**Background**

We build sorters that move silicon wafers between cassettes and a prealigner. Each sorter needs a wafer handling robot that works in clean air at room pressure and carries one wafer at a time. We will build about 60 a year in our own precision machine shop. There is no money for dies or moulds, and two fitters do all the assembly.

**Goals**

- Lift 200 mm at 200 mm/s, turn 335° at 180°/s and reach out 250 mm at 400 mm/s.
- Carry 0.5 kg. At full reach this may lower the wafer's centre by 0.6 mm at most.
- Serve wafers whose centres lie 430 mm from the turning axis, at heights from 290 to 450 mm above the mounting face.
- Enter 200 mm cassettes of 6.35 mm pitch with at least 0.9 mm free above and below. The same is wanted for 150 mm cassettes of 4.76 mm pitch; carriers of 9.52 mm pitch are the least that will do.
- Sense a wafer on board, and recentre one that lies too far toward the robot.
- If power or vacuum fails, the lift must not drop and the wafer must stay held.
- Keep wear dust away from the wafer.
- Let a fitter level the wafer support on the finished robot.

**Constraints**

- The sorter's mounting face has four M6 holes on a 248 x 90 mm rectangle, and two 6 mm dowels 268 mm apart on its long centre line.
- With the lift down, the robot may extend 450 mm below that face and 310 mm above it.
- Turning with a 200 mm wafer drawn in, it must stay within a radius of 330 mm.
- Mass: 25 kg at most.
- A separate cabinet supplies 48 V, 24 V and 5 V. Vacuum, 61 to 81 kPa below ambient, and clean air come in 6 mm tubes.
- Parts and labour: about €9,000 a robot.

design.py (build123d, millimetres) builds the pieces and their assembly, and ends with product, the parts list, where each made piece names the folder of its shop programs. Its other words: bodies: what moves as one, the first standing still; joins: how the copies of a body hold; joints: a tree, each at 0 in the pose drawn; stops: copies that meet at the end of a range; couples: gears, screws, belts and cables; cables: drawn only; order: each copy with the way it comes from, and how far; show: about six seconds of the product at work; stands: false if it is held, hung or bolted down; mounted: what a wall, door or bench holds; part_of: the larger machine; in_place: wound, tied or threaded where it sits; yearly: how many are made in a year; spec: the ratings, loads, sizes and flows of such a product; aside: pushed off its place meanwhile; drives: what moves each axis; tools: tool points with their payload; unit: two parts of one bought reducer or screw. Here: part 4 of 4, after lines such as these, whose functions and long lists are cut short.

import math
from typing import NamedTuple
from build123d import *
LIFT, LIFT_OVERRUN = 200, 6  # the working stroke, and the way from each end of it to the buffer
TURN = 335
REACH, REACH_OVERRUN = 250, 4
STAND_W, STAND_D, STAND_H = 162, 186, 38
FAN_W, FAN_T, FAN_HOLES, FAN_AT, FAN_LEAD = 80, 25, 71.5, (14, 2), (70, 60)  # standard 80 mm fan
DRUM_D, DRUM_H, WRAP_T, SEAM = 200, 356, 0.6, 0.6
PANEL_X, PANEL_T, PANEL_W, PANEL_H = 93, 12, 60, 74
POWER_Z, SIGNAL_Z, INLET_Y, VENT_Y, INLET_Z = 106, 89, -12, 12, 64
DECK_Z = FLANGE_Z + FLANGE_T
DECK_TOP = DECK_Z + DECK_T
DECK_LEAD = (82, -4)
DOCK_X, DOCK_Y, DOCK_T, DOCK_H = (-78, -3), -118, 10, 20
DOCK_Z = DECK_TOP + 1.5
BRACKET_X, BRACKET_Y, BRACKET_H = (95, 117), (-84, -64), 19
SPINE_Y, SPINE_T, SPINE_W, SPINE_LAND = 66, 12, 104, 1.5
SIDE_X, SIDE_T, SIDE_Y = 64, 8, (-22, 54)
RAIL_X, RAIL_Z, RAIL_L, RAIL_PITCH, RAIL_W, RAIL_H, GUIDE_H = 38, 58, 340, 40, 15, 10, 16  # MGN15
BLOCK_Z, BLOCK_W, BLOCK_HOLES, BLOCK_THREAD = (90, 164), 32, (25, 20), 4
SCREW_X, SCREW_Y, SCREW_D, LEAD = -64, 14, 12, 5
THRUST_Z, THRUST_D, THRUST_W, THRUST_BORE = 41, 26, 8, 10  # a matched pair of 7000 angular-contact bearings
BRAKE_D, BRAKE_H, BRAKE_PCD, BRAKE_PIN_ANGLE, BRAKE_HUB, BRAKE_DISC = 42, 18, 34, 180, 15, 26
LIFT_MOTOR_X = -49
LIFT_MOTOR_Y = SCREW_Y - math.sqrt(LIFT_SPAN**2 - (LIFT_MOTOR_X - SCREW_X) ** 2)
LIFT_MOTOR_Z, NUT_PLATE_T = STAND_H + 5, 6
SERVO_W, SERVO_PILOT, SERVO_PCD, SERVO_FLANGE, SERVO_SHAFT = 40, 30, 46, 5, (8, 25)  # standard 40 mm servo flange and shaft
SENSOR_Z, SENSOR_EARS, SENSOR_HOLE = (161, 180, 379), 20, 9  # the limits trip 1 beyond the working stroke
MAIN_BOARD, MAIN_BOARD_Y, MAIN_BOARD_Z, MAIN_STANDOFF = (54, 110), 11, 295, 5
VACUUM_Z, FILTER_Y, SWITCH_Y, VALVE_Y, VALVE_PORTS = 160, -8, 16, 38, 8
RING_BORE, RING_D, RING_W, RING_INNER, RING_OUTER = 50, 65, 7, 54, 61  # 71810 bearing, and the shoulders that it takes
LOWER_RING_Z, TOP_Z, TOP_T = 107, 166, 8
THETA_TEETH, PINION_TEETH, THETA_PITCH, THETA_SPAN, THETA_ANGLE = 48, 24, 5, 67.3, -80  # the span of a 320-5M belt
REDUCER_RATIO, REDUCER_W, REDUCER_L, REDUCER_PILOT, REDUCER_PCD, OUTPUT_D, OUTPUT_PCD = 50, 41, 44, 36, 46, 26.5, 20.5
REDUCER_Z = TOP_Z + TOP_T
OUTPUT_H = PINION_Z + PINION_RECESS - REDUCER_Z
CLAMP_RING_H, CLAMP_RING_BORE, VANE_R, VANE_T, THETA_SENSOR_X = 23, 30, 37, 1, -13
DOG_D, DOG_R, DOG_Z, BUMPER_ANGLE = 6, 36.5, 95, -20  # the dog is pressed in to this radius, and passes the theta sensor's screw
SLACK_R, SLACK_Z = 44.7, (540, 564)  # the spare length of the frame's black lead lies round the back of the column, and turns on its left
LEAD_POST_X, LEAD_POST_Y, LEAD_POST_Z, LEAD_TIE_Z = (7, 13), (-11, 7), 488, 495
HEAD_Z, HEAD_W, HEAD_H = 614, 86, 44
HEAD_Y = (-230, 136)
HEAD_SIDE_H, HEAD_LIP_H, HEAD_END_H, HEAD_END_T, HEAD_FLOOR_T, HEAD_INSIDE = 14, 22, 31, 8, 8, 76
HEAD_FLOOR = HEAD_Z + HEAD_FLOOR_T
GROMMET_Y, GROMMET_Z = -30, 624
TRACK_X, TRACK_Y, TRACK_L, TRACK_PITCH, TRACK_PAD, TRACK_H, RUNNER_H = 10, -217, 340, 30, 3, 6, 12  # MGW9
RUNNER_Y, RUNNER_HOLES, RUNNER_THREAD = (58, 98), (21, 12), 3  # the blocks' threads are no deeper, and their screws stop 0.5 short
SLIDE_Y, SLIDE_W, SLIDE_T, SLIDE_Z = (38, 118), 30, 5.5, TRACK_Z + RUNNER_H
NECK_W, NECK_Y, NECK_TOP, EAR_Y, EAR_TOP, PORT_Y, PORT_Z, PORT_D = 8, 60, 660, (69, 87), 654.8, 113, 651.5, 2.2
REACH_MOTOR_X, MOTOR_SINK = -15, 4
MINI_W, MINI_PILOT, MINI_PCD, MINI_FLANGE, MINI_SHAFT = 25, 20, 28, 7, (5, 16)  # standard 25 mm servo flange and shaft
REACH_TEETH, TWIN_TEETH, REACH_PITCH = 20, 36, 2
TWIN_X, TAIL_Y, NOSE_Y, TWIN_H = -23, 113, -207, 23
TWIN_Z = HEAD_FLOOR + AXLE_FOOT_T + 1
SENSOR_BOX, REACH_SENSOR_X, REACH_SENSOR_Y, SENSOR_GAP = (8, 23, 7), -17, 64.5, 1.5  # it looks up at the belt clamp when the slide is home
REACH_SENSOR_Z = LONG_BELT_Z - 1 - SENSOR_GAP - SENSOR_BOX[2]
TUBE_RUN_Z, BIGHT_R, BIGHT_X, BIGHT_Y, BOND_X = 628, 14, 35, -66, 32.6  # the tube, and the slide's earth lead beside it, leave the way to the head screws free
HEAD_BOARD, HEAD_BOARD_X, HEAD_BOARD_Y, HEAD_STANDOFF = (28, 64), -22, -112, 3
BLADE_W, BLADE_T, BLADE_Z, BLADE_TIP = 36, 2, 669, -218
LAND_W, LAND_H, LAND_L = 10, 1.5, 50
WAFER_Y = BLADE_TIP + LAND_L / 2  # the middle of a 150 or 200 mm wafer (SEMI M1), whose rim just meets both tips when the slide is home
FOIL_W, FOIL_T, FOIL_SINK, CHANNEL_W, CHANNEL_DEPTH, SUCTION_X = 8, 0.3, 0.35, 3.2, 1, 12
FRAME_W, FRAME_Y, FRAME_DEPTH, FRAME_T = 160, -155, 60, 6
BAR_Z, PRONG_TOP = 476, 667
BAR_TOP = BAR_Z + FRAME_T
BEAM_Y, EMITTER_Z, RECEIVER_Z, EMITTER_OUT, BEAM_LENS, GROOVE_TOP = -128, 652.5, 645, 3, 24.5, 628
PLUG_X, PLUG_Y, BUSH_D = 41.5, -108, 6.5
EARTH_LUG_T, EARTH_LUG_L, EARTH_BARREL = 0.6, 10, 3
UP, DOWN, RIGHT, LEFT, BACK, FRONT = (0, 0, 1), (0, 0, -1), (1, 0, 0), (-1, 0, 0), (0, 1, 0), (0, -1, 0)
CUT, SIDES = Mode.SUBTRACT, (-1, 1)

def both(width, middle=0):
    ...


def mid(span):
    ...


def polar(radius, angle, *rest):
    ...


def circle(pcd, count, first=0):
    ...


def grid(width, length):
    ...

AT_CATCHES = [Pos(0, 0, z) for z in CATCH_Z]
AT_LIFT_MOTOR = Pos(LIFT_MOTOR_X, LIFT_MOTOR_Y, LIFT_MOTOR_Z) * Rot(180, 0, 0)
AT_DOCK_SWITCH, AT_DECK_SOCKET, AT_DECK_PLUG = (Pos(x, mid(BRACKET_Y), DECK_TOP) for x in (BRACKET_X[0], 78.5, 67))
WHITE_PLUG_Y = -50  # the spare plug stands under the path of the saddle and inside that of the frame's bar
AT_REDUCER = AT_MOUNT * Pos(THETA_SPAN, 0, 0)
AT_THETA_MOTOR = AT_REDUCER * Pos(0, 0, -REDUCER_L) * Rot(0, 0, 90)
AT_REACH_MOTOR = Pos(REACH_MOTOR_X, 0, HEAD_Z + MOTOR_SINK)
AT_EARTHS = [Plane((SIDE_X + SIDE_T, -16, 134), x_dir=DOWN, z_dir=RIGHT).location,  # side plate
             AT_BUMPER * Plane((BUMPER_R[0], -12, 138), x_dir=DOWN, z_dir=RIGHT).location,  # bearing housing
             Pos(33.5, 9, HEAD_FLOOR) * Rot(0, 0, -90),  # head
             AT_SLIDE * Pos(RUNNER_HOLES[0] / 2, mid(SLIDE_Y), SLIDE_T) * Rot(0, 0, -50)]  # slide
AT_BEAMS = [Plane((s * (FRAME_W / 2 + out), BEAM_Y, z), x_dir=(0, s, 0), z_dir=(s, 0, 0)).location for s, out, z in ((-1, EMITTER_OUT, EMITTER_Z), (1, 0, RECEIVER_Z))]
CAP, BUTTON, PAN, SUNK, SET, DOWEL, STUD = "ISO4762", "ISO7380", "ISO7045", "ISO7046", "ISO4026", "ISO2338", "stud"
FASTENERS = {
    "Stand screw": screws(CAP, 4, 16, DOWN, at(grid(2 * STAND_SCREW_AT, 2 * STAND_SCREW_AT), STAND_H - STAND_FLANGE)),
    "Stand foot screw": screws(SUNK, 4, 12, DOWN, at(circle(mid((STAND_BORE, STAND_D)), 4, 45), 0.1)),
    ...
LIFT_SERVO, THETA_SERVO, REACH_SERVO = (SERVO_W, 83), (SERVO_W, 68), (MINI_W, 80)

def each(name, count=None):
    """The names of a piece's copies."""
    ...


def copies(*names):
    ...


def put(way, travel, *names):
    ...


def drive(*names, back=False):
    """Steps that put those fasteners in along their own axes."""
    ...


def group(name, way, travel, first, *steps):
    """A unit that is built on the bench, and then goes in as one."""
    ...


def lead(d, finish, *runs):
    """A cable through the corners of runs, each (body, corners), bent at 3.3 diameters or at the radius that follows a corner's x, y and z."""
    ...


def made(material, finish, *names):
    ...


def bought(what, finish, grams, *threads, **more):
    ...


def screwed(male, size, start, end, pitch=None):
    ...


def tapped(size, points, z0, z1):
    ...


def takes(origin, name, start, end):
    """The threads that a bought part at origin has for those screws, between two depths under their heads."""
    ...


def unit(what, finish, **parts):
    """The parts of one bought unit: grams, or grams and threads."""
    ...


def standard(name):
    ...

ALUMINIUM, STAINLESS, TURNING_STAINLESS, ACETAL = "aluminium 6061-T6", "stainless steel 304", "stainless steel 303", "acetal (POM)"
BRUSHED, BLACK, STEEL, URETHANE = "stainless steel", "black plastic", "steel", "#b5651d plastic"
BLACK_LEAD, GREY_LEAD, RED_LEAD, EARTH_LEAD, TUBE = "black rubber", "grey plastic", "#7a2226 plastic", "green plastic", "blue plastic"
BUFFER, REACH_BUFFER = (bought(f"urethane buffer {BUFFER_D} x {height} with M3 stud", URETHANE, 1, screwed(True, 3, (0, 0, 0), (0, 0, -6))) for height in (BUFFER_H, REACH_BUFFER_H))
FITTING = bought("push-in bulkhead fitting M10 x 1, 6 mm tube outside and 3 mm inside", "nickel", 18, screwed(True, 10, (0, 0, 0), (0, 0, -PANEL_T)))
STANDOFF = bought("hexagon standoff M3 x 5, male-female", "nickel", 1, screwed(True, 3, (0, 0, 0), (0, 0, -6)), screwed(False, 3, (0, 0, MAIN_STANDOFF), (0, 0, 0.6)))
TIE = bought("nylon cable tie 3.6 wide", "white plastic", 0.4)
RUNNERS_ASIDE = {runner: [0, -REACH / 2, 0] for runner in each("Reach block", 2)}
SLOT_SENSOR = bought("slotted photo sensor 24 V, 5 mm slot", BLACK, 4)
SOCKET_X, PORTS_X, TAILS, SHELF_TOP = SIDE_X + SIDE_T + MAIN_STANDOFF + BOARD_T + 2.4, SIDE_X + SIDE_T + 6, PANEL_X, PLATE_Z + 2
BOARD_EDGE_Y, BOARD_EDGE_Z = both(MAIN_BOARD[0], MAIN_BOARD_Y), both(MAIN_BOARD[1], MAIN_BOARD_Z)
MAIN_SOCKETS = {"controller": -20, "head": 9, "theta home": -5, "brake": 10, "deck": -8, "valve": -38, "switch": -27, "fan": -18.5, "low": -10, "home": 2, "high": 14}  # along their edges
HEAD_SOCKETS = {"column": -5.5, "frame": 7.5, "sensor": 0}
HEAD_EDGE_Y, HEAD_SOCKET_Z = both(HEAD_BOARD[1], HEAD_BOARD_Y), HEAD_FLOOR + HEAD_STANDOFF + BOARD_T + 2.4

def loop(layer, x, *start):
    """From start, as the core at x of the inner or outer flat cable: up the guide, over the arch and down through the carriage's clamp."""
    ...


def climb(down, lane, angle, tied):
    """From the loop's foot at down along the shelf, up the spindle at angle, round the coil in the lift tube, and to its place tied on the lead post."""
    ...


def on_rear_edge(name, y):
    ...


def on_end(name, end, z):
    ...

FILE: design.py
def over(place, x, y, z, *heights):
    """A point of a placed part, after the corners that lie so far above it."""
    return [tuple((place * Pos(x, y, z)).position + Vector(0, 0, h)) for h in (*heights, 0)]


def into_lug(k, straight):
    """The last corner of an earth lead, and its end in that terminal's barrel."""
    return [tuple((AT_EARTHS[k] * Pos(EARTH_LUG_L + x, 0, EARTH_BARREL / 2 + 0.1)).position) for x in (straight, 0)]


def spare_turn():
    """Half way round the column from its right, and back lower down."""
    low, high = ([polar(SLACK_R, a, z, 38 if a < 180 else 11) for a in range(0, 181, 30)] for z in SLACK_Z)
    return [*high, *low[::-1], (SLACK_R, GROMMET_Y, SLACK_Z[0])]


def frame_lead(side, *start):
    """Under the bar, up the upright's groove and out into the sensor."""
    x, under, outside, (end, _, top) = side * FRAME_W / 2, BAR_Z - 2.4, side * (FRAME_W / 2 + 2.4), (AT_BEAMS[side > 0] * Pos(0, 0, 2.4)).position
    way = [(x - side * 22, under), (x - side * 12, under - 9), (outside, under - 5), (outside, BAR_TOP + 4), (x - side * 1.1, BAR_TOP + 16), (x - side * 1.1, GROOVE_TOP - 12),
           (end + side * 6.5, top - 15), (end, top - 4), (end, top)]
    return lead(2, BLACK_LEAD, ("turret", [*start, *((u, BEAM_Y, z) for u, z in way)]))


product = {
    "name": "Fortrend SFI wafer robot",
    "yearly": 60,
    "part_of": "wafer sorter",
    "stands": False, "mounted": ["Flange-1"],  # at work it is bolted and dowelled in by its flange, behind the sorter's interlocked doors; out of the sorter it rests on its stand, with the lift down
    "pieces": {
        **made(ALUMINIUM, "aluminium", "Base plate", "Nut plate", "Spine", "Side plate", "Post", "Loop post", "Loop guide", "Cable clamp", "Thrust housing", "Thrust cap", "Wrap lug", "Connector plate", "Flange", "Deck plate", "Dock bar",
               "Dock post", "Dock finger", "Dock rest", "Dock stop", "Carriage plate", "Shelf", "Bearing housing", "Bearing cap", "Top plate", "Reducer plate", "Theta pinion", "Theta pulley", "Stop bracket",
               "Clamp ring", "Column foot", "Column cap", "Head body", "Lead post", "Nose block", "Axle foot", "Slide", "Belt clamp", "Blade holder", "Saddle", "Strap", "Frame bar", "Left upright", "Right upright", "Prong"),
        **made(ALUMINIUM, "#1c1f20 anodised aluminium", "Stand", "Stand foot"),
        **made(ALUMINIUM, "dark grey anodised aluminium", "Switch bracket"),
        **made("aluminium 7075-T6", "#8a8064 anodised aluminium", "Blade", "Stop tongue"),
        **made(STAINLESS, BRUSHED, "Foot ring", "Drum wrap", "Lift flag", "Theta vane", "Head cover", "End cap", "Blade foil", "Lift tube", "Outer spacer", "Inner spacer"),
        **made(STAINLESS, "polished stainless steel", "Column"),
        **made(TURNING_STAINLESS, BRUSHED, "Thrust collar", "Spindle", "Axle", "Twin spacer", "Cross rod"),
        **made(ACETAL, BLACK, "Collar", "Ring clip"),
        **made(ACETAL, "#b39b6d plastic", "Tip"),  # PEEK, which the shop doesn't stock
        **made("FR4", "green", "Main board", "Head board"),
        **unit("profile rail guide MGN15, 340 long, two blocks", STEEL, Lift_rail=360, Lift_block=(59, *tapped(3, grid(*BLOCK_HOLES), GUIDE_H, GUIDE_H - BLOCK_THREAD))),
        **unit("wide miniature rail guide MGW9, stainless, 340 long, two blocks", STEEL, Reach_rail=275, Reach_block=(40, *tapped(3, grid(*RUNNER_HOLES), RUNNER_H, RUNNER_H - RUNNER_THREAD))),
        **unit("preloaded ball screw 12 x 5, ends machined", STEEL, Ball_screw=(310, screwed(True, 10, (0, 0, 31), (0, 0, THRUST_Z - 2))), Ball_nut=140),
        **unit("angular-contact ball bearing 7000, 10 x 26 x 8, matched for light preload back to back", STEEL, Thrust_bearing_outer=13, Thrust_bearing_inner=6),
        **unit("ball bearing 608-ZZ, 8 x 22 x 7", STEEL, Screw_bearing_outer=8, Screw_bearing_inner=4),
        **unit("angular-contact ball bearing 71810, 50 x 65 x 7, matched for light preload back to back", STEEL, Theta_bearing_outer=33, Theta_bearing_inner=19),
        **unit("ball bearing 686-ZZ, 6 x 13 x 5", STEEL, Twin_bearing_outer=2, Twin_bearing_inner=1),
        **unit("spring-applied brake 24 V 7 W, 0.5 N m, with 42 pilot and dowel hole", "blackened steel", Brake_body=(150, *tapped(3, circle(BRAKE_PCD, 3), 0, -9)), Brake_disc=20),
        **unit("servo motor 48 V 100 W, 0.32 N m, 3000 rpm, 1000-line encoder", "black paint", Lift_motor=400, Lift_rotor=130),
        **unit("servo motor 48 V 50 W, 0.16 N m, 3000 rpm, 1000-line encoder", "black paint", Theta_motor=270, Theta_rotor=80),
        **unit("servo motor 48 V 30 W, 0.095 N m, 3000 rpm, 2000-line encoder", "black paint", Reach_motor=(160, *tapped(3, circle(MINI_PCD, 4, 45), 0, -MINI_FLANGE)), Reach_rotor=45),
        **unit("strain wave reducer 50:1, size 11, without backlash, 3.5 N m (8.3 peak), with output flange and adapter for a 40 mm servo", STEEL,
               Reducer_output=(80, *tapped(3, circle(OUTPUT_PCD, 6), OUTPUT_H, OUTPUT_H - 7)), Reducer_input=(25, *takes(AT_REDUCER, "Hub set screw", -0.4, 3.5)),
               Reducer_case=(170, *tapped(3, circle(REDUCER_PCD, 4, 45), 0, -7), *tapped(4, circle(SERVO_PCD, 4, 45), -REDUCER_L, 9 - REDUCER_L))),
        "Lift pulley": bought("timing pulley 20-3GT, bore 8", "aluminium", 9, screwed(False, 3, (7.5, 0, 13), (4, 0, 13))),
        "Reach pulley": bought("timing pulley 20-2GT, bore 5", "aluminium", 4, screwed(False, 3, (6, 0, 12), (2.5, 0, 12))),
        "Twin pulley": bought("twin idler pulley 36-2GT", "aluminium", 19),
        "Lift belt": bought("timing belt 186-3GT-6, polyurethane", "black rubber", 3),
        "Theta belt": bought("timing belt 320-5M-10, polyurethane with steel cord, for zero-gap pulleys", "black rubber", 11),
        "Short belt": bought("timing belt 282-2GT-6, polyurethane", "black rubber", 3),
        "Long belt": bought("timing belt 712-2GT-6, polyurethane", "black rubber", 6, material="TPU"),
        "Locknut": {"bought": "ISO4035 M10x1"},
        "Dock washer": {"bought": "ISO7089 M6", "finish": "stainless steel"},
        "Port O-ring": {"bought": "ORING 3x1", "material": "rubber FKM"},
        "Lower buffer": BUFFER, "Upper buffer": BUFFER, "Reach buffer": REACH_BUFFER,
        "Stop pad": bought("urethane spring 12 x 6.2 x 12.5, 90 Shore A", URETHANE, 1.2),
        "Stop bush": bought("PTFE-lined wrapped bush 6 x 8 x 8", "bronze", 1.2),
        "Fan": bought("fan 24 V 2.4 W, 80 x 80 x 25, ball bearings", BLACK, 85),
        "Lift sensor": SLOT_SENSOR, "Theta sensor": SLOT_SENSOR,
        "Reach sensor": bought("inductive proximity sensor 24 V, 3 mm on all metals, 8 x 7 x 23", BLACK, 6),
        "Dock sensor": bought("inductive proximity sensor 24 V, miniature", BLACK, 4),
        "Flange sensor": bought("inductive proximity sensor 24 V, block type", "dark grey plastic", 12),
        "Dock switch": bought("sealed limit switch 24 V 1 A", "#3a3330 plastic", 10, *takes(AT_DOCK_SWITCH, "Dock switch screw", 22, 31.5)),
        "Deck socket": bought("keyed socket, 5 ways, upright", BLACK, 4, *tapped(2.5, [(0, y) for y in both(11)], 0, 6.5)),
        "Deck terminal": bought("sensor junction block, 3 ways", "#4a2626 plastic", 4, *tapped(2.5, [(0, y) for y in both(11)], 0, 6.5)),
        "Spare plug": bought("nylon cable plug, 4 ways", "#e8e4c8 plastic", 3),
        "Beam emitter": bought("through-beam photo sensor 24 V with 0.5 mm slit, emitter", "grey plastic", 4),
        "Beam receiver": bought("through-beam photo sensor 24 V with 0.5 mm slit, receiver", "grey plastic", 4),
        "Frame plug": bought("latching plug and socket, 4 ways", BLACK, 6, *tapped(2, [(x, 0) for x in both(12)], 0, 6)),
        "Lead clip": bought("nylon P-clip for 2 mm cable", "light grey plastic", 0.2),
        "Grommet": bought("right-angle strain relief grommet for 2.5 mm cable", "black rubber", 1, material="rubber EPDM"),
        "Lead bush": bought("cable grommet for a 6.5 hole in a 6 mm wall", "black rubber", 0.1, material="rubber EPDM"),
        "Deck bush": bought("cable grommet for a 6.5 hole in an 8 mm wall", "black rubber", 0.2, material="rubber EPDM"),
        "Tube clip": bought("nylon clip for 3 mm tube", "light grey plastic", 0.2),
        "Shelf tie": TIE, "Lead tie": TIE, "Column tie": bought("nylon cable tie 4.8 wide", "clear", 1.5),
        "Vacuum filter": bought("in-line vacuum filter, 3 mm push-in ports", "white plastic", 12),
        "Vacuum valve": bought("3-way vacuum solenoid valve 24 V 1 W, normally open, with a check valve in its supply port, 3 mm push-in ports", "light grey plastic", 25),
        "Vacuum switch": bought("vacuum switch 24 V, 0 to -100 kPa, in line with 3 mm push-in ports", "dark grey plastic", 10),
        "Vacuum inlet": FITTING, "Vent inlet": FITTING,
        "Dust plug": bought("blanking plug for 6 mm push-in fitting", "#a8452f plastic", 1),
        "Vacuum elbow": bought("barbed elbow M3 with gasket, for 3 mm tube", "nickel", 2, screwed(True, 3, (0, 0, 0), (-3.5, 0, 0))),
        "Power plug": bought("D-sub plug DB-25, 7.5 A a contact", "nickel", 14),
        "Signal plug": bought("D-sub plug HD-44", "nickel", 16),
        "Catch": bought("over-centre draw catch, black polymer with brass inserts, 42 x 17", BLACK, 6, *takes(AT_CATCHES[0], "Catch screw", WRAP_T + 0.05, 6.8)),
        "Earth lug": bought("crimp ring terminal M3, tinned copper", "nickel", 0.4),
        "Main standoff": STANDOFF, "Jack post": STANDOFF,
        "Board spacer": bought("nylon spacer 2.7 x 5 x 3", "white plastic", 0.1),
        "Emitter spacer": bought("nylon spacer 2.2 x 5 x 3", "white plastic", 0.1),
        **{name: standard(name) for name in FASTENERS if FASTENERS[name].standard != STUD},
    },
    "bodies": {
        "base": ["Base plate-1"],
        "carriage": copies("Carriage plate", ("Lift block", 4), "Shelf", "Lift flag", "Theta sensor", "Stop bracket", "Stop tongue", "Stop pin", ("Stop pad", 2), ("Stop bush", 2), "Tongue set screw", "Loop post", "Shelf tie",
                           "Bearing housing", "Bearing cap", ("Theta bearing outer", 2), "Outer spacer", "Top plate", "Ball nut", "Reducer plate", "Reducer case", "Theta motor", "Theta belt",
                           "Block screw", "Housing screw", "Housing dowel", "Shelf screw", "Flag screw", "Theta sensor screw", "Stop screw", "Bearing cap screw", "Top plate screw", "Loop post screw",
                           "Ball nut screw", "Reducer screw", "Reducer plate screw", "Belt jack screw", "Theta motor screw", "Carriage earth screw") + ["Earth lug-2", "Cable clamp-2", *each("Cable clamp screw")[2:]],
        "turret": copies("Spindle", ("Theta bearing inner", 2), "Inner spacer", "Theta pulley", "Clamp ring", "Theta vane", "Lift tube", "Column foot", "Column", "Column cap", "Head body", "Head cover",
                         "Column tie", "Lead post", "Lead tie", ("Emitter spacer", 2), "Clamp ring dowel", "Head jack screw", "Lead post screw", "Saddle dowel", "Emitter screw",
                         ("End cap", 2), "Nose block", "Grommet", "Tube clip", "Tube clip screw", "Reach rail", "Reach motor", ("Axle foot", 2), ("Axle", 2), ("Twin bearing inner", 4), ("Twin spacer", 2), "Short belt", "Long belt", "Reach sensor",
                         "Head board", ("Board spacer", 3), "Reach buffer", "Saddle", "Strap", "Frame bar", "Left upright", "Right upright", ("Prong", 2), "Cross rod", ("Tip", 2), "Beam emitter",
                         "Beam receiver", "Frame plug", "Lead bush", ("Lead clip", 4), "Spindle screw", "Clamp ring screw", "Stop dog", "Column foot screw", "Column screw", "Column key screw", "Column cap screw", "Head screw",
                         "Head dowel", "Track screw", "Reach motor screw", "Axle foot screw", "Axle screw", "Reach sensor screw", "Head board screw", "Cover screw", "End cap screw", "Nose screw",
                         "Strap screw", "Saddle screw", "Upright screw", "Prong screw", "Rod screw", "Tip screw", "Beam screw", "Frame plug screw", "Lead clip screw", "Head earth screw") + ["Earth lug-3"],
        "slide": copies("Slide", ("Reach block", 2), "Belt clamp", "Vacuum elbow", "Blade holder", ("Port O-ring", 2), "Blade", "Blade foil", "Runner screw", "Belt clamp screw", "Holder screw",
                        "Holder dowel", "Blade screw", "Blade dowel", "Slide earth screw") + ["Earth lug-4"],
        "ball screw": copies("Ball screw", ("Thrust bearing inner", 2), "Screw bearing inner", "Thrust collar", "Locknut", "Brake disc", "Lift pulley") + ["Lift set screw-1"],
        "lift rotor": ["Lift rotor-1", "Lift pulley-2", "Lift set screw-2"],
        "pinion": copies("Reducer output", "Theta pinion", "Pinion screw"),
        "theta rotor": copies("Theta rotor", "Reducer input", "Hub set screw"),
        "reach rotor": copies("Reach rotor", "Reach pulley", "Reach set screw"),
        "tail pulley": ["Twin pulley-1", "Twin bearing outer-1", "Twin bearing outer-2"],
        "nose pulley": ["Twin pulley-2", "Twin bearing outer-3", "Twin bearing outer-4"],
    },

    "joins": [  # the locknut, the set screws and the screws of all that turns are set with medium threadlocker
        *([pin, host, "press"] for name, host in (("Spine foot dowel", "Spine-1"), ("Spine top dowel", "Spine-1"), ("Housing dowel", "Carriage plate-1"), ("Head dowel", "Column cap-1"),
                                                  ("Blade dowel", "Blade holder-1"), ("Holder dowel", "Slide-1"), ("Saddle dowel", "Saddle-1"), ("Brake dowel", "Flange-1"),
                                                  ("Stop dog", "Clamp ring-1"), ("Clamp ring dowel", "Clamp ring-1")) for pin in each(name)),
        *([axle, foot, "press"] for axle, foot in zip(each("Axle", 2), each("Axle foot", 2))),
        *([ring, f"Twin pulley-{k // 2 + 1}", "press"] for k, ring in enumerate(each("Twin bearing outer", 4))),
        *([ring, "Spindle-1", "press"] for ring in each("Theta bearing inner", 2)),
        *([bush, "Stop bracket-1", "press"] for bush in each("Stop bush", 2)),
        ["Screw bearing inner-1", "Ball screw-1", "press"],
        ["Brake disc-1", "Ball screw-1", "press"],  # its hub is a light push fit, and the flat carries the torque
        ["Dust plug-1", "Vacuum inlet-1", "press"], ["Dust plug-2", "Vent inlet-1", "press"],  # a fitting's collet grips its plug until the line takes its place
        ["Grommet-1", "Head body-1", "snap"], ["Lead bush-1", "Frame bar-1", "snap"], ["Deck bush-1", "Deck plate-1", "snap"],
        ["Blade foil-1", "Blade-1", "glue"], ["Shelf tie-1", "Shelf-1", "tie"], ["Lead tie-1", "Lead post-1", "tie"], ["Column tie-1", "Column-1", "tie"],
        ["Saddle-1", "Column-1", "clamp"], ["Strap-1", "Column-1", "clamp"],
    ],
    "joints": [
        {"name": "lift", "type": "slide", "on": "base", "moves": "carriage", "at": [0, 0, TOP_Z], "axis": UP, "range": [-LIFT_OVERRUN, LIFT + LIFT_OVERRUN]},
        {"name": "theta", "type": "hinge", "on": "carriage", "moves": "turret", "at": [0, 0, TOP_Z - RING_W / 2], "axis": UP, "range": both(TURN)},
        {"name": "reach", "type": "slide", "on": "turret", "moves": "slide", "at": [TRACK_X, mid(SLIDE_Y), SLIDE_Z], "axis": FRONT, "range": [-REACH_OVERRUN, REACH + REACH_OVERRUN]},
        {"name": "ball screw", "type": "hinge", "on": "base", "moves": "ball screw", "at": [SCREW_X, SCREW_Y, THRUST_Z + THRUST_W], "axis": UP},
        {"name": "lift rotor", "type": "hinge", "on": "base", "moves": "lift rotor", "at": [LIFT_MOTOR_X, LIFT_MOTOR_Y, LIFT_MOTOR_Z], "axis": UP},
        {"name": "pinion", "type": "hinge", "on": "carriage", "moves": "pinion", "at": polar(THETA_SPAN, THETA_ANGLE, REDUCER_Z), "axis": UP},
        {"name": "theta rotor", "type": "hinge", "on": "carriage", "moves": "theta rotor", "at": polar(THETA_SPAN, THETA_ANGLE, REDUCER_Z - REDUCER_L), "axis": UP},
        {"name": "tail pulley", "type": "hinge", "on": "turret", "moves": "tail pulley", "at": [TWIN_X, TAIL_Y, TWIN_Z], "axis": UP},
        {"name": "nose pulley", "type": "hinge", "on": "turret", "moves": "nose pulley", "at": [TWIN_X, NOSE_Y, TWIN_Z], "axis": UP},
        {"name": "reach rotor", "type": "hinge", "on": "turret", "moves": "reach rotor", "at": [REACH_MOTOR_X, 0, HEAD_Z], "axis": UP},
    ],
    "stops": [
        {"joint": "lift", "at": -LIFT_OVERRUN, "between": ["Carriage plate-1", "Lower buffer-1"]}, {"joint": "lift", "at": LIFT + LIFT_OVERRUN, "between": ["Carriage plate-1", "Upper buffer-1"]},
        {"joint": "reach", "at": -REACH_OVERRUN, "between": ["Slide-1", "Reach buffer-2"]}, {"joint": "reach", "at": REACH + REACH_OVERRUN, "between": ["Slide-1", "Reach buffer-1"]},
    ],
    "couples": [
        {"follows": "ball screw", "drive": "lift", "ratio": -360 / LEAD, "between": ["Ball screw-1", "Ball nut-1"], "unit": True},
        {"follows": "lift rotor", "drive": "ball screw", "between": ["Lift pulley-2", "Lift pulley-1"], "belt": "Lift belt-1"},
        {"follows": "pinion", "drive": "theta", "between": ["Theta pinion-1", "Theta pulley-1"], "belt": "Theta belt-1"},
        {"follows": "theta rotor", "drive": "pinion", "ratio": -REDUCER_RATIO, "between": ["Reducer input-1", "Reducer output-1"], "unit": True},
        {"follows": "tail pulley", "drive": "reach", "ratio": -360 / (TWIN_TEETH * REACH_PITCH), "between": ["Twin pulley-1", "Belt clamp-1"], "belt": "Long belt-1"},
        {"follows": "nose pulley", "drive": "tail pulley", "between": ["Twin pulley-2", "Twin pulley-1"], "belt": "Long belt-1"},
        {"follows": "reach rotor", "drive": "tail pulley", "between": ["Reach pulley-1", "Twin pulley-1"], "belt": "Short belt-1"},
    ],
    "drives": [
        {"joint": "lift", "by": ["Lift motor-1", "Lift rotor-1"], "rated": 340, "peak": 1000, "speed": 200, "brake": True},
        {"joint": "theta", "by": ["Theta motor-1", "Theta rotor-1"], "rated": 6, "peak": 14, "speed": 180},  # the amplifier limits the torque to what the reducer and the belt's teeth bear
        {"joint": "reach", "by": ["Reach motor-1", "Reach rotor-1"], "rated": 13, "peak": 38, "speed": 400},
    ],
    "tools": [{"on": "Blade-1", "at": [0, WAFER_Y, BLADE_Z + BLADE_T + LAND_H], "payload_kg": 0.5}],
    # Supply, from the controller's cabinet, whose two-channel stop circuit cuts the 48 V and opens the brake's return so that it shuts:
    #   48 V from three servo amplifiers, by the power plug: lift motor 3.3 A (10 A peak, two contacts a phase), theta motor 1.7 A (5 A), reach motor 1 A (3 A).
    #   Earth by the power plug to a ring terminal on the side plate; the earth cores of the theta and reach motors' leads branch to terminals on the bearing housing and the head, and a lead rolls on with the tube to one on the slide.
    #   The terminals' seats and all threads are masked from the anodising. Screws with toothed washers carry the earth on: side plate to base plate, connector plate and the plugs' shells; side plate to flange, spine, posts, deck, lugs and wrap;
    #   housing to carriage plate and top plate; head to column; slide to holder and blade. The stainless covers are earthed by their screws. Each is tested to the plug's earth pin, under 1 ohm.
    #   5 V 0.3 A from the amplifiers' encoder inputs, by the signal plug, straight to the three encoders.
    #   24 V 0.7 A by the signal plug to the main board, fused at 1 A: fan 0.1 A; brake 0.3 A and valve 0.04 A, each on a low-side output of the controller, with a diode (and a zener for the brake) on the board;
    #   three lift sensors, theta sensor, vacuum switch, the deck's sensors and, through the head board, reach sensor and beam pair, 15 mA each, on the controller's inputs.
    #   Vacuum, 61 to 81 kPa below the air: inlet, valve, switch, filter, cable loop, spindle, head loop, slide, blade.
    #   The valve lets the wafer go only while it is powered, with clean air from the vent inlet; if the 24 V or the vacuum supply fails, the blade keeps its grip.
    # The fan draws air in at the cover's slot and the collar, and down through head, column and drum, so that wear dust leaves under the stand.
    "cables": [
        lead(4, BLACK_LEAD, ("base", [(TAILS, -14, POWER_Z), (75, -14, POWER_Z), (75, -27, 54.2), (55, -30, 54.2), (-9, -30, 54.2), *over(AT_LIFT_MOTOR, 23.5, -6, -38.6, -27.4)])),  # lift motor
        lead(4, GREY_LEAD, ("base", [(TAILS, -16, SIGNAL_Z), (79.5, -16, SIGNAL_Z), (79.5, -34.5, 54.2), (-3, -34.5, 54.2), *over(AT_LIFT_MOTOR, 23.5, 6, -66, -54.8)])),  # lift encoder
        lead(4, BLACK_LEAD, *loop(1, 49, (TAILS, 17, POWER_Z), (49, 34, POWER_Z), (49, 30, 190)), ("carriage", [(49, -58, 119), *over(AT_THETA_MOTOR, 23.5, -6, -30.4)])),  # theta motor
        lead(4, GREY_LEAD, *loop(1, 53, (TAILS, 17, SIGNAL_Z), (53, 26.5, SIGNAL_Z), (53, 30, 190)), ("carriage", [(53, -58, 106), (47, -61, 93), *over(AT_THETA_MOTOR, 23.5, 6, -51)])),  # theta encoder
        lead(4, BLACK_LEAD, *loop(1, 57, (TAILS, 11, POWER_Z), (57, 22, POWER_Z), (57, 30, 190)), ("carriage", [(57, -58, 120), (57, -58, 105)]), *climb((60, -58), -4.5, 90, (5, 3)),
             ("turret", over(AT_REACH_MOTOR, 4, 4, -REACH_SERVO[1], -10))),  # reach motor
        lead(4, GREY_LEAD, *loop(0, 52, (TAILS, 10, SIGNAL_Z), (52, 18, SIGNAL_Z), (52, 26, 190)), *climb((52, -54), -11.8, 180, (5, -2)),
             ("turret", over(AT_REACH_MOTOR, -4, -4, -REACH_SERVO[1], -10))),  # reach encoder
        lead(4, GREY_LEAD, ("base", [(TAILS, -8, SIGNAL_Z), (79.5, -8, SIGNAL_Z), (79.5, -12, 116), (SOCKET_X, -31, 150), (SOCKET_X, -31, MAIN_BOARD_Z + MAIN_SOCKETS["controller"]),
                                     (SOCKET_X, BOARD_EDGE_Y[0], MAIN_BOARD_Z + MAIN_SOCKETS["controller"])])),  # 24 V, inputs and outputs
        lead(2, EARTH_LEAD, ("base", [(TAILS, -4, POWER_Z), (78, -4, POWER_Z + 4), *into_lug(0, 6)])),  # earth
        lead(1.5, EARTH_LEAD, ("carriage", [(49, -58, 127), (44, -58, 123), (43.5, -50, 122), *into_lug(1, 4.5)])),  # theta motor's earth core to the bearing housing
        lead(1.2, EARTH_LEAD, ("turret", [(5, 3, LEAD_TIE_Z + 8), (5, 12, 520), (23, 8, 545), (23, -6, 600), (23, -6, 625.6), (33.5, -8, 625.6), *into_lug(2, 3)])),  # reach motor's earth core to the head
        lead(1.2, EARTH_LEAD, ("turret", [*into_lug(2, 2)[::-1], (BOND_X - 1, -8.5, HEAD_FLOOR + 1.6), (BOND_X, -16, TUBE_RUN_Z + 4), (BOND_X, -35, TUBE_RUN_Z + 4), (BOND_X, -48, PORT_Z - 2 * BIGHT_R),
                                          *((BOND_X, BIGHT_Y, z, BIGHT_R) for z in (PORT_Z - 2 * BIGHT_R, PORT_Z))]), ("slide", [(BOND_X, SLIDE_Y[0], PORT_Z), *into_lug(3, 8.8)])),  # head to slide, high-flex
        lead(3, GREY_LEAD, *loop(0, 48.5, *on_end("head", 0, 205), (48.5, 20, 205)), *climb((48.5, -54), -15.4, 270, (5.5, -7)),
             ("turret", [(-12, -21, HEAD_Z - 80), (-12, -21, HEAD_SOCKET_Z), (-12, -45, HEAD_SOCKET_Z), *((HEAD_BOARD_X + HEAD_SOCKETS["column"], HEAD_EDGE_Y[1] + y, HEAD_SOCKET_Z) for y in (10, 0))])),  # head board
        lead(2, BLACK_LEAD, *loop(0, 58, *on_end("theta home", 0, 212), (58, 26, 212)), ("carriage", [(58, -54, 78), (58, -4, 78), (14, 36, 72), (-2, 39, 78), (THETA_SENSOR_X + 3, 39, 78)])),  # theta sensor
        lead(3, BLACK_LEAD, ("base", [*on_end("brake", 1, 392), *(polar(96.7, a, 392) for a in range(35, 136, 20)), (SCREW_X, 48, 392), (SCREW_X, SCREW_Y + BRAKE_D / 2, 392)])),  # brake
        *(lead(2, BLACK_LEAD, ("base", [*(edge := on_rear_edge(name, 53)), *(polar(96.6, a, edge[0][2]) for a in (45, 57, 68)), (x, 88, z), (0, 88, z), (0, SPINE_Y - SPINE_LAND, z)]))
          for name, x, z in zip(("low", "home", "high"), (20, 16, 16), SENSOR_Z)),  # lift sensors, behind the spine
        lead(2, BLACK_LEAD, ("base", [*on_rear_edge("valve", 46), (SOCKET_X, 46, 215), (SOCKET_X, VALVE_Y + 6, 192), (SOCKET_X, VALVE_Y + 6, VACUUM_Z + 19)])),  # valve
        lead(2, BLACK_LEAD, ("base", [*on_rear_edge("switch", 48.4), (SOCKET_X + 3, 48.4, 205), (91, SWITCH_Y, VACUUM_Z + 4), (SIDE_X + SIDE_T + 11, SWITCH_Y, VACUUM_Z + 4)])),  # vacuum switch
        *(lead(1.2, finish, ("base", [*((x - apart, y, z) for x, y, z in (*on_rear_edge("fan", 52), (*FAN_LEAD, 200), (*FAN_LEAD, STAND_H - 4))), (FAN_AT[0] + FAN_W / 2, FAN_AT[1] + 30 + 2 * apart, STAND_H - 4)]))
          for apart, finish in ((0, BLACK_LEAD), (1.6, RED_LEAD))),  # fan
        *(lead(3, TUBE, ("base", [(PANEL_X, y, INLET_Z), (x, y, INLET_Z), (x, port, INLET_Z), (PORTS_X, port, 112), (PORTS_X, port, VACUUM_Z - 23)]))
          for y, x, port in zip((INLET_Y, VENT_Y), (PORTS_X, PORTS_X + 5), both(VALVE_PORTS, VALVE_Y))),  # both inlets to the valve
        lead(3, TUBE, ("base", [(PORTS_X, y, z) for y, z in ((VALVE_Y, VACUUM_Z + 23), (VALVE_Y, 194), (SWITCH_Y, 194), (SWITCH_Y, VACUUM_Z + 19))])),  # valve to switch
        lead(3, TUBE, ("base", [(PORTS_X, y, z) for y, z in ((SWITCH_Y, VACUUM_Z - 19), (SWITCH_Y, 128), (FILTER_Y, 128), (FILTER_Y, VACUUM_Z - 20))])),  # switch to filter
        lead(3, TUBE, *loop(0, 55.5, (PORTS_X, FILTER_Y, VACUUM_Z + 20), (PORTS_X, FILTER_Y, 199), (PORTS_X, 26, 200), (55.5, 26, 200)), *climb((55.5, -54), -8.2, 0, (14.5, -2)),
             ("turret", [(25.5, 6, HEAD_Z - 80), (25.5, 6, TUBE_RUN_Z), (BIGHT_X, -7, TUBE_RUN_Z), (BIGHT_X, -35, TUBE_RUN_Z), (BIGHT_X, -48, PORT_Z - 2 * BIGHT_R),
                         *((BIGHT_X, BIGHT_Y, z, BIGHT_R) for z in (PORT_Z - 2 * BIGHT_R, PORT_Z))]), ("slide", [(BIGHT_X, PORT_Y - 8, PORT_Z)])),  # filter to blade
        lead(2, BLACK_LEAD, ("turret", [(REACH_SENSOR_X, REACH_SENSOR_Y - SENSOR_BOX[1] / 2, REACH_SENSOR_Z + 3), (REACH_SENSOR_X, 47, REACH_SENSOR_Z + 3), (-19, 36, 625), (-35, 28, 625), (-35, -60, 625), (-35, -76, 634), (-36, -153, 634),
                                        *((HEAD_BOARD_X + HEAD_SOCKETS["sensor"], HEAD_EDGE_Y[0] - y, HEAD_SOCKET_Z) for y in (9, 0))])),  # reach sensor
        lead(2.5, BLACK_LEAD, ("turret", [*((HEAD_BOARD_X + HEAD_SOCKETS["frame"], HEAD_EDGE_Y[1] + y, HEAD_SOCKET_Z) for y in (0, 10)), (-3, -52, 623.4), (-3, -33, 623.4), (30, GROMMET_Y, 623.4),
                                          (HEAD_INSIDE / 2 - 1, GROMMET_Y, GROMMET_Z + 0.2)])),  # head board to grommet
        *(lead(2.5, finish, ("turret", [(HEAD_W / 2 + 3 + x, GROMMET_Y, GROMMET_Z - 16), (HEAD_W / 2 + 3 + x, GROMMET_Y, z), *slack, (PLUG_X + x - 0.5, PLUG_Y, 556), (PLUG_X + x - 0.5, PLUG_Y, 539)]))
          for x, z, slack, finish in ((-1.4, SLACK_Z[1], spare_turn(), BLACK_LEAD), (1.4, 592, [], GREY_LEAD))),  # grommet to frame plug: the lead parts into a sleeve for each beam sensor
        *(lead(2.5, RED_LEAD, ("turret", [(PLUG_X + x / 2, PLUG_Y, 539), (PLUG_X + x, PLUG_Y, 525), (PLUG_X + x, PLUG_Y, BAR_TOP + 29)])) for x in (-5, -2, 1, 4)),  # their cores, out of the sleeves
        frame_lead(-1, (PLUG_X - 1.2, PLUG_Y, BAR_TOP), (PLUG_X - 1.2, PLUG_Y, BAR_Z - 6), (30, BEAM_Y, BAR_Z - 2.4)),  # beam emitter
        frame_lead(1, (PLUG_X + 1.2, PLUG_Y, BAR_TOP), (PLUG_X + 1.2, PLUG_Y, BAR_Z - 6), (40, BEAM_Y, BAR_Z - 2.4)),  # beam receiver
        lead(3, BLACK_LEAD, ("base", [*on_end("deck", 1, 365), (*DECK_LEAD, 385), (*DECK_LEAD, DECK_TOP + 7), (78.5, -50, DECK_TOP + 4), (78.5, BRACKET_Y[1] - 1, DECK_TOP + 4)])),  # deck socket
        lead(1.5, BLACK_LEAD, ("base", [(x, BRACKET_Y[1] + y, DECK_TOP + 15) for x, y in ((91, -1), (91, 5), (80, 5), (80, -1))])),  # dock switch to the socket
        lead(1.5, BLACK_LEAD, ("base", [(x, BRACKET_Y[1] + y, DECK_TOP + 11.6) for x, y in ((77, -1), (77, 5), (65, 5), (65, -1))])),  # socket to the junction block
        lead(3, BLACK_LEAD, ("base", [(62, -78, DECK_TOP + 3), (20, -66, DECK_TOP + 2), (-44, -62, DECK_TOP + 2), (-44, -75, DOCK_Z + DOCK_H + 3), (-44, -93.5, DOCK_Z + DOCK_H + 3)])),  # dock sensor
        lead(3, GREY_LEAD, ("base", [(67, -65, DECK_TOP + 8), (67, -52, DECK_TOP + 10), (60, -8, 452), (46, 14, 466), (30, 42, 470), (-25, 50, 460), (-75, 10, DECK_TOP + 6), (-98, -20, DECK_TOP + 9),
                                     (-115, -20, DECK_Z + 8)])),  # flange sensor
        lead(2, GREY_LEAD, ("base", [(62, -70, DECK_TOP + 4), (46, -67, DECK_TOP + 3), (46, WHITE_PLUG_Y, DECK_TOP + 2), (45, WHITE_PLUG_Y, 449.5), (48, WHITE_PLUG_Y, 458.5)])),  # spare plug
    ],
    "order": [
        {"put": ["Base plate-1"]},
        *group("spine", UP, 20, ["Spine-1"], *drive("Spine foot dowel", "Spine top dowel", back=True), put(FRONT, 20, ("Lift rail", 2)), *drive("Rail screw"),
               put(UP, RAIL_L, ("Lift block", 4)), put(FRONT, 20, ("Lift sensor", 3)), *drive("Lift sensor screw")),
        *drive("Spine foot screw", "Lower buffer"),
        *group("carriage plate", FRONT, 160, ["Carriage plate-1"], put(DOWN, 10, "Shelf"), put(BACK, 10, "Lift flag"), put(FRONT, 15, "Theta sensor"),
               *drive("Shelf screw", "Flag screw", "Theta sensor screw")),
        *drive("Block screw"),
        *group("ball screw", UP, 45, ["Thrust housing-1"], *(put(UP, 20, f"Thrust bearing outer-{k}", f"Thrust bearing inner-{k}") for k in (1, 2)), put(UP, 10, "Thrust cap"),
               put(UP, 50, "Ball screw", "Ball nut"), put(DOWN, 30, "Thrust collar"), put(DOWN, 25, "Locknut")),
        *drive("Thrust screw"), put(UP, 40, "Lift motor", "Lift rotor"), put(DOWN, 25, "Nut plate"), put(DOWN, 20, ("Lift pulley", 2)), *drive("Lift set screw"),
        {"put": ["Lift belt-1"], "in_place": "wound"}, *drive("Lift motor screw"),
        *group("theta unit", UP, 350, ["Bearing housing-1"], *group("top plate", UP, 10, ["Top plate-1"], put(DOWN, 10, "Loop post"), put(BACK, 10, "Cable clamp-2"),
                                                                   *drive("Loop post screw"), put(BACK, 20, *each("Cable clamp screw")[2:])), *drive("Top plate screw"),
               *group("spindle", UP, 100, ["Spindle-1"], put(DOWN, 95, "Theta pulley"), put(UP, 10, "Lift tube"), *drive("Spindle screw")),
               # Each bearing is pressed up the spindle by its inner ring, from the open end of the housing
               put(DOWN, 70, "Theta bearing outer-2", "Theta bearing inner-2"), put(DOWN, 65, "Outer spacer"), put(DOWN, 65, "Inner spacer"), put(DOWN, 15, "Theta bearing outer-1", "Theta bearing inner-1"),
               put(DOWN, 10, "Bearing cap"), *drive("Bearing cap screw"),
               *group("clamp ring", DOWN, 20, ["Clamp ring-1"], *drive("Clamp ring dowel", back=True), *drive("Stop dog")), put(DOWN, 10, "Theta vane"), *drive("Clamp ring screw"),
               *group("stop", polar(1, BUMPER_ANGLE, 0), 20, ["Stop bracket-1"], *(put(polar(s, BUMPER_ANGLE + 90, 0), 12, bush) for s, bush in zip(SIDES, each("Stop bush", 2))),
                      put(DOWN, 20, ("Stop pad", 2)), put(DOWN, 20, "Stop tongue"), *drive("Stop pin", "Tongue set screw")), *drive("Stop screw"),
               put(polar(1, BUMPER_ANGLE, 0), 10, "Earth lug-2"), *drive("Carriage earth screw"),
               *group("gear motor", polar(1, THETA_ANGLE, 0), 50, copies("Reducer case", "Reducer output", "Reducer input"), put(DOWN, 25, "Theta motor", "Theta rotor"), *drive("Theta motor screw"),
                      put(polar(1, THETA_ANGLE + 90, 0), 20, "Hub set screw"), put(UP, 20, "Reducer plate"), *drive("Reducer screw"), put(UP, 10, "Theta pinion"), *drive("Pinion screw")),
               {"put": ["Theta belt-1"], "in_place": "wound"}, *drive("Belt jack screw", "Reducer plate screw")),
        *drive("Housing dowel", "Housing screw"), {"put": each("Ball nut screw"), "path": [[0, 0, -55], [-50, 0, 0]]},
        put(UP, 30, "Brake body", "Brake disc"), put(UP, 10, "Screw bearing outer", "Screw bearing inner"),  # the 608 is pressed to its shoulder by the inner ring, and the flange slides over it
        *group("side plate", RIGHT, 40, ["Side plate-1"], put(LEFT, 10, "Loop guide"), put(FRONT, 10, "Cable clamp-1"), put(FRONT, 20, *each("Cable clamp screw")[:2]),
               put(RIGHT, 10, "Earth lug-1"), *drive("Loop guide screw", "Main standoff", "Earth screw"), put(RIGHT, 10, "Main board"), put(RIGHT, 15, "Vacuum filter", "Vacuum valve", "Vacuum switch"), *drive("Main board screw", "Vacuum screw")),
        {"put": ["Shelf tie-1"], "in_place": "tied"}, put(UP, 20, ("Post", 2)), *drive("Side foot screw", "Post foot screw"),
        *group("connector plate", RIGHT, 20, ["Connector plate-1"], put(RIGHT, 20, "Power plug", "Signal plug"), *drive("Jack post"), put(RIGHT, 15, "Vacuum inlet", "Vent inlet"), put(RIGHT, 15, ("Dust plug", 2))),
        *drive("Panel screw"),
        *group("wrap", UP, 400, ["Drum wrap-1"], put(FRONT, 15, ("Catch", 2)), *drive("Catch screw")),
        put(polar(1, 100, 0), 100, "Foot ring-1"), put(polar(1, 260, 0), 100, "Foot ring-2"), put(UP, 10, ("Ring clip", 4)), *drive("Clip screw"),
        # The flange meets the 608 first, then the brake's dowel hole, which lines up its screws, and then its pilot
        *group("flange", UP, 70, ["Flange-1"], put(DOWN, 15, ("Wrap lug", 2)), *drive("Brake dowel", back=True), *drive("Lug screw", "Upper buffer", "Flange jack screw")),
        *drive("Flange screw", "Side top screw", "Brake screw", "Wrap screw"), put(UP, 35, "Collar"), *drive("Collar screw"),
        *group("deck", UP, 30, ["Deck plate-1"], put(UP, 12, "Deck bush"), put(UP, 10, "Dock post", "Dock rest", "Dock stop", "Deck socket", "Deck terminal"), *drive("Dock foot screw", "Dock stop screw", "Deck socket screw"),
               *group("dock bar", FRONT, 60, ["Dock bar-1"], put(BACK, 10, "Dock finger"), *drive("Dock finger screw")), put(FRONT, 10, "Dock washer"), *drive("Dock pivot screw"),
               put(UP, 10, "Dock sensor"), put(RIGHT, 15, "Switch bracket"), put(UP, 25, "Dock switch"), *drive("Dock sensor screw", "Bracket screw", "Dock switch screw")),
        *drive("Deck screw"), put(UP, 10, "Flange sensor"), *drive("Flange sensor screw"),
        put(UP, 10, "Column foot"), *drive("Column foot screw"), put(UP, 15, "Column"), *drive("Column key screw", "Column screw"),
        *group("column cap", UP, 25, ["Column cap-1"], *drive("Head dowel", back=True)), *drive("Column cap screw"),
        # The coil of leads draws out as far as the head is held up, so they are plugged and tied in the open
        *group("head", UP, 135, ["Head body-1"], *group("reach motor", DOWN, 30, copies("Reach motor", "Reach rotor"), put(UP, 20, "Reach pulley"), *drive("Reach set screw")),
               put(DOWN, 10, "Lead post"), {"put": ["Lead tie-1"], "in_place": "tied"},
               *drive("Reach motor screw", "Lead post screw", "Head jack screw"), put(UP, 25, "Reach rail", ("Reach block", 2)), {"put": each("Track screw")[:8], "from": UP, "travel": 15},
               {"put": each("Track screw")[8:], "from": UP, "travel": 15, "aside": RUNNERS_ASIDE}, *({**step, "aside": RUNNERS_ASIDE} for step in drive("Reach buffer")),
               put(UP, 20, "Reach sensor", "Tube clip", ("Board spacer", 3)), put(UP, 20, "Head board"), put(DOWN, 10, "Nose block"), put(RIGHT, 10, "Grommet"),
               *drive("Reach sensor screw", "Tube clip screw", "Head board screw", "Nose screw")),
        *drive("Head screw"), put(UP, 20, "Earth lug-3"), *drive("Head earth screw"),
        *(step for k in (1, 2) for step in group(
            f"axle {k}", UP, 35, [f"Axle foot-{k}"], put(UP, 10, f"Axle-{k}"),
            *group(f"twin {k}", UP, 30, [f"Twin pulley-{k}"], put(DOWN, 10, f"Twin bearing outer-{2 * k - 1}", f"Twin bearing inner-{2 * k - 1}"),
                   put(UP, 25, f"Twin spacer-{k}"), put(UP, 10, f"Twin bearing outer-{2 * k}", f"Twin bearing inner-{2 * k}")),
            put(UP, 10, f"Axle screw-{k}"))),
        {"put": ["Short belt-1"], "in_place": "wound"}, {"put": ["Long belt-1"], "in_place": "wound"}, *drive("Axle foot screw"),
        *group("slide", UP, 25, ["Slide-1"], put(RIGHT, 10, "Vacuum elbow"), *drive("Holder dowel", back=True)), *drive("Runner screw"), put(UP, 20, "Earth lug-4"), *drive("Slide earth screw"),
        put(UP, 20, "Belt clamp"), *drive("Belt clamp screw"), put(FRONT, 10, "End cap-1"), put(BACK, 10, "End cap-2"), *drive("End cap screw"),
        put(UP, 10, "Port O-ring-1"), *group("holder", UP, 10, ["Blade holder-1"], *drive("Blade dowel", back=True)), *drive("Holder screw"), put(UP, 10, "Port O-ring-2"),
        *group("blade", UP, 15, ["Blade-1"], put(DOWN, 5, "Blade foil")), *drive("Blade screw"),
        *group("frame", FRONT, 250, ["Frame bar-1"], put(UP, 10, "Lead bush"), *group("saddle", UP, 15, ["Saddle-1"], *drive("Saddle dowel", back=True)),
               put(UP, 15, "Frame plug", "Left upright", "Right upright"), put(FRONT, 15, "Cross rod"), put(UP, 25, ("Prong", 2)), put(UP, 10, ("Tip", 2)), put(LEFT, 10, ("Emitter spacer", 2)),
               put(LEFT, 10, "Beam emitter", "Lead clip-3"), put(RIGHT, 10, "Beam receiver", "Lead clip-4"), put(DOWN, 10, ("Lead clip", 2)),
               *drive("Saddle screw", "Frame plug screw", "Upright screw", "Rod screw", "Prong screw", "Tip screw", "Emitter screw", "Beam screw", "Lead clip screw")),
        put(BACK, 60, "Strap"), *drive("Strap screw"), {"put": ["Column tie-1"], "in_place": "tied"}, put(RIGHT, 30, "Spare plug"),
        put(FRONT, HEAD_Y[1] - HEAD_Y[0] + 20, "Head cover"), *drive("Cover screw"),  # as for service; the blade is then levelled through it
        put(DOWN, 10, "Fan"), *drive("Fan screw"), put(DOWN, 30, "Stand"), *drive("Stand screw"), put(DOWN, 10, "Stand foot"), *drive("Stand foot screw"),
    ],
    "show": [
        {"move": {"lift": 30, "theta": -70}, "seconds": 0.8}, {"move": {"reach": REACH}, "seconds": 0.7}, {"move": {"lift": 38}, "seconds": 0.2}, {"move": {"reach": 0}, "seconds": 0.7},
        {"move": {"lift": 190, "theta": 100}, "seconds": 1.1}, {"move": {"reach": REACH}, "seconds": 0.7}, {"move": {"lift": 182}, "seconds": 0.2}, {"move": {"reach": 0}, "seconds": 0.7},
        {"move": {"lift": 0, "theta": 0}, "seconds": 1},
    ],
    "spec": {
        "grams": 20000,
        "volts": 48, "watts": 200,
        "flows": [{"of": "air", "bar": 0.8, "in": [SUCTION_X, WAFER_Y, BLADE_Z + BLADE_T], "out": [BIGHT_X, PORT_Y - 7, PORT_Z], "bore": 1}],
    },
}
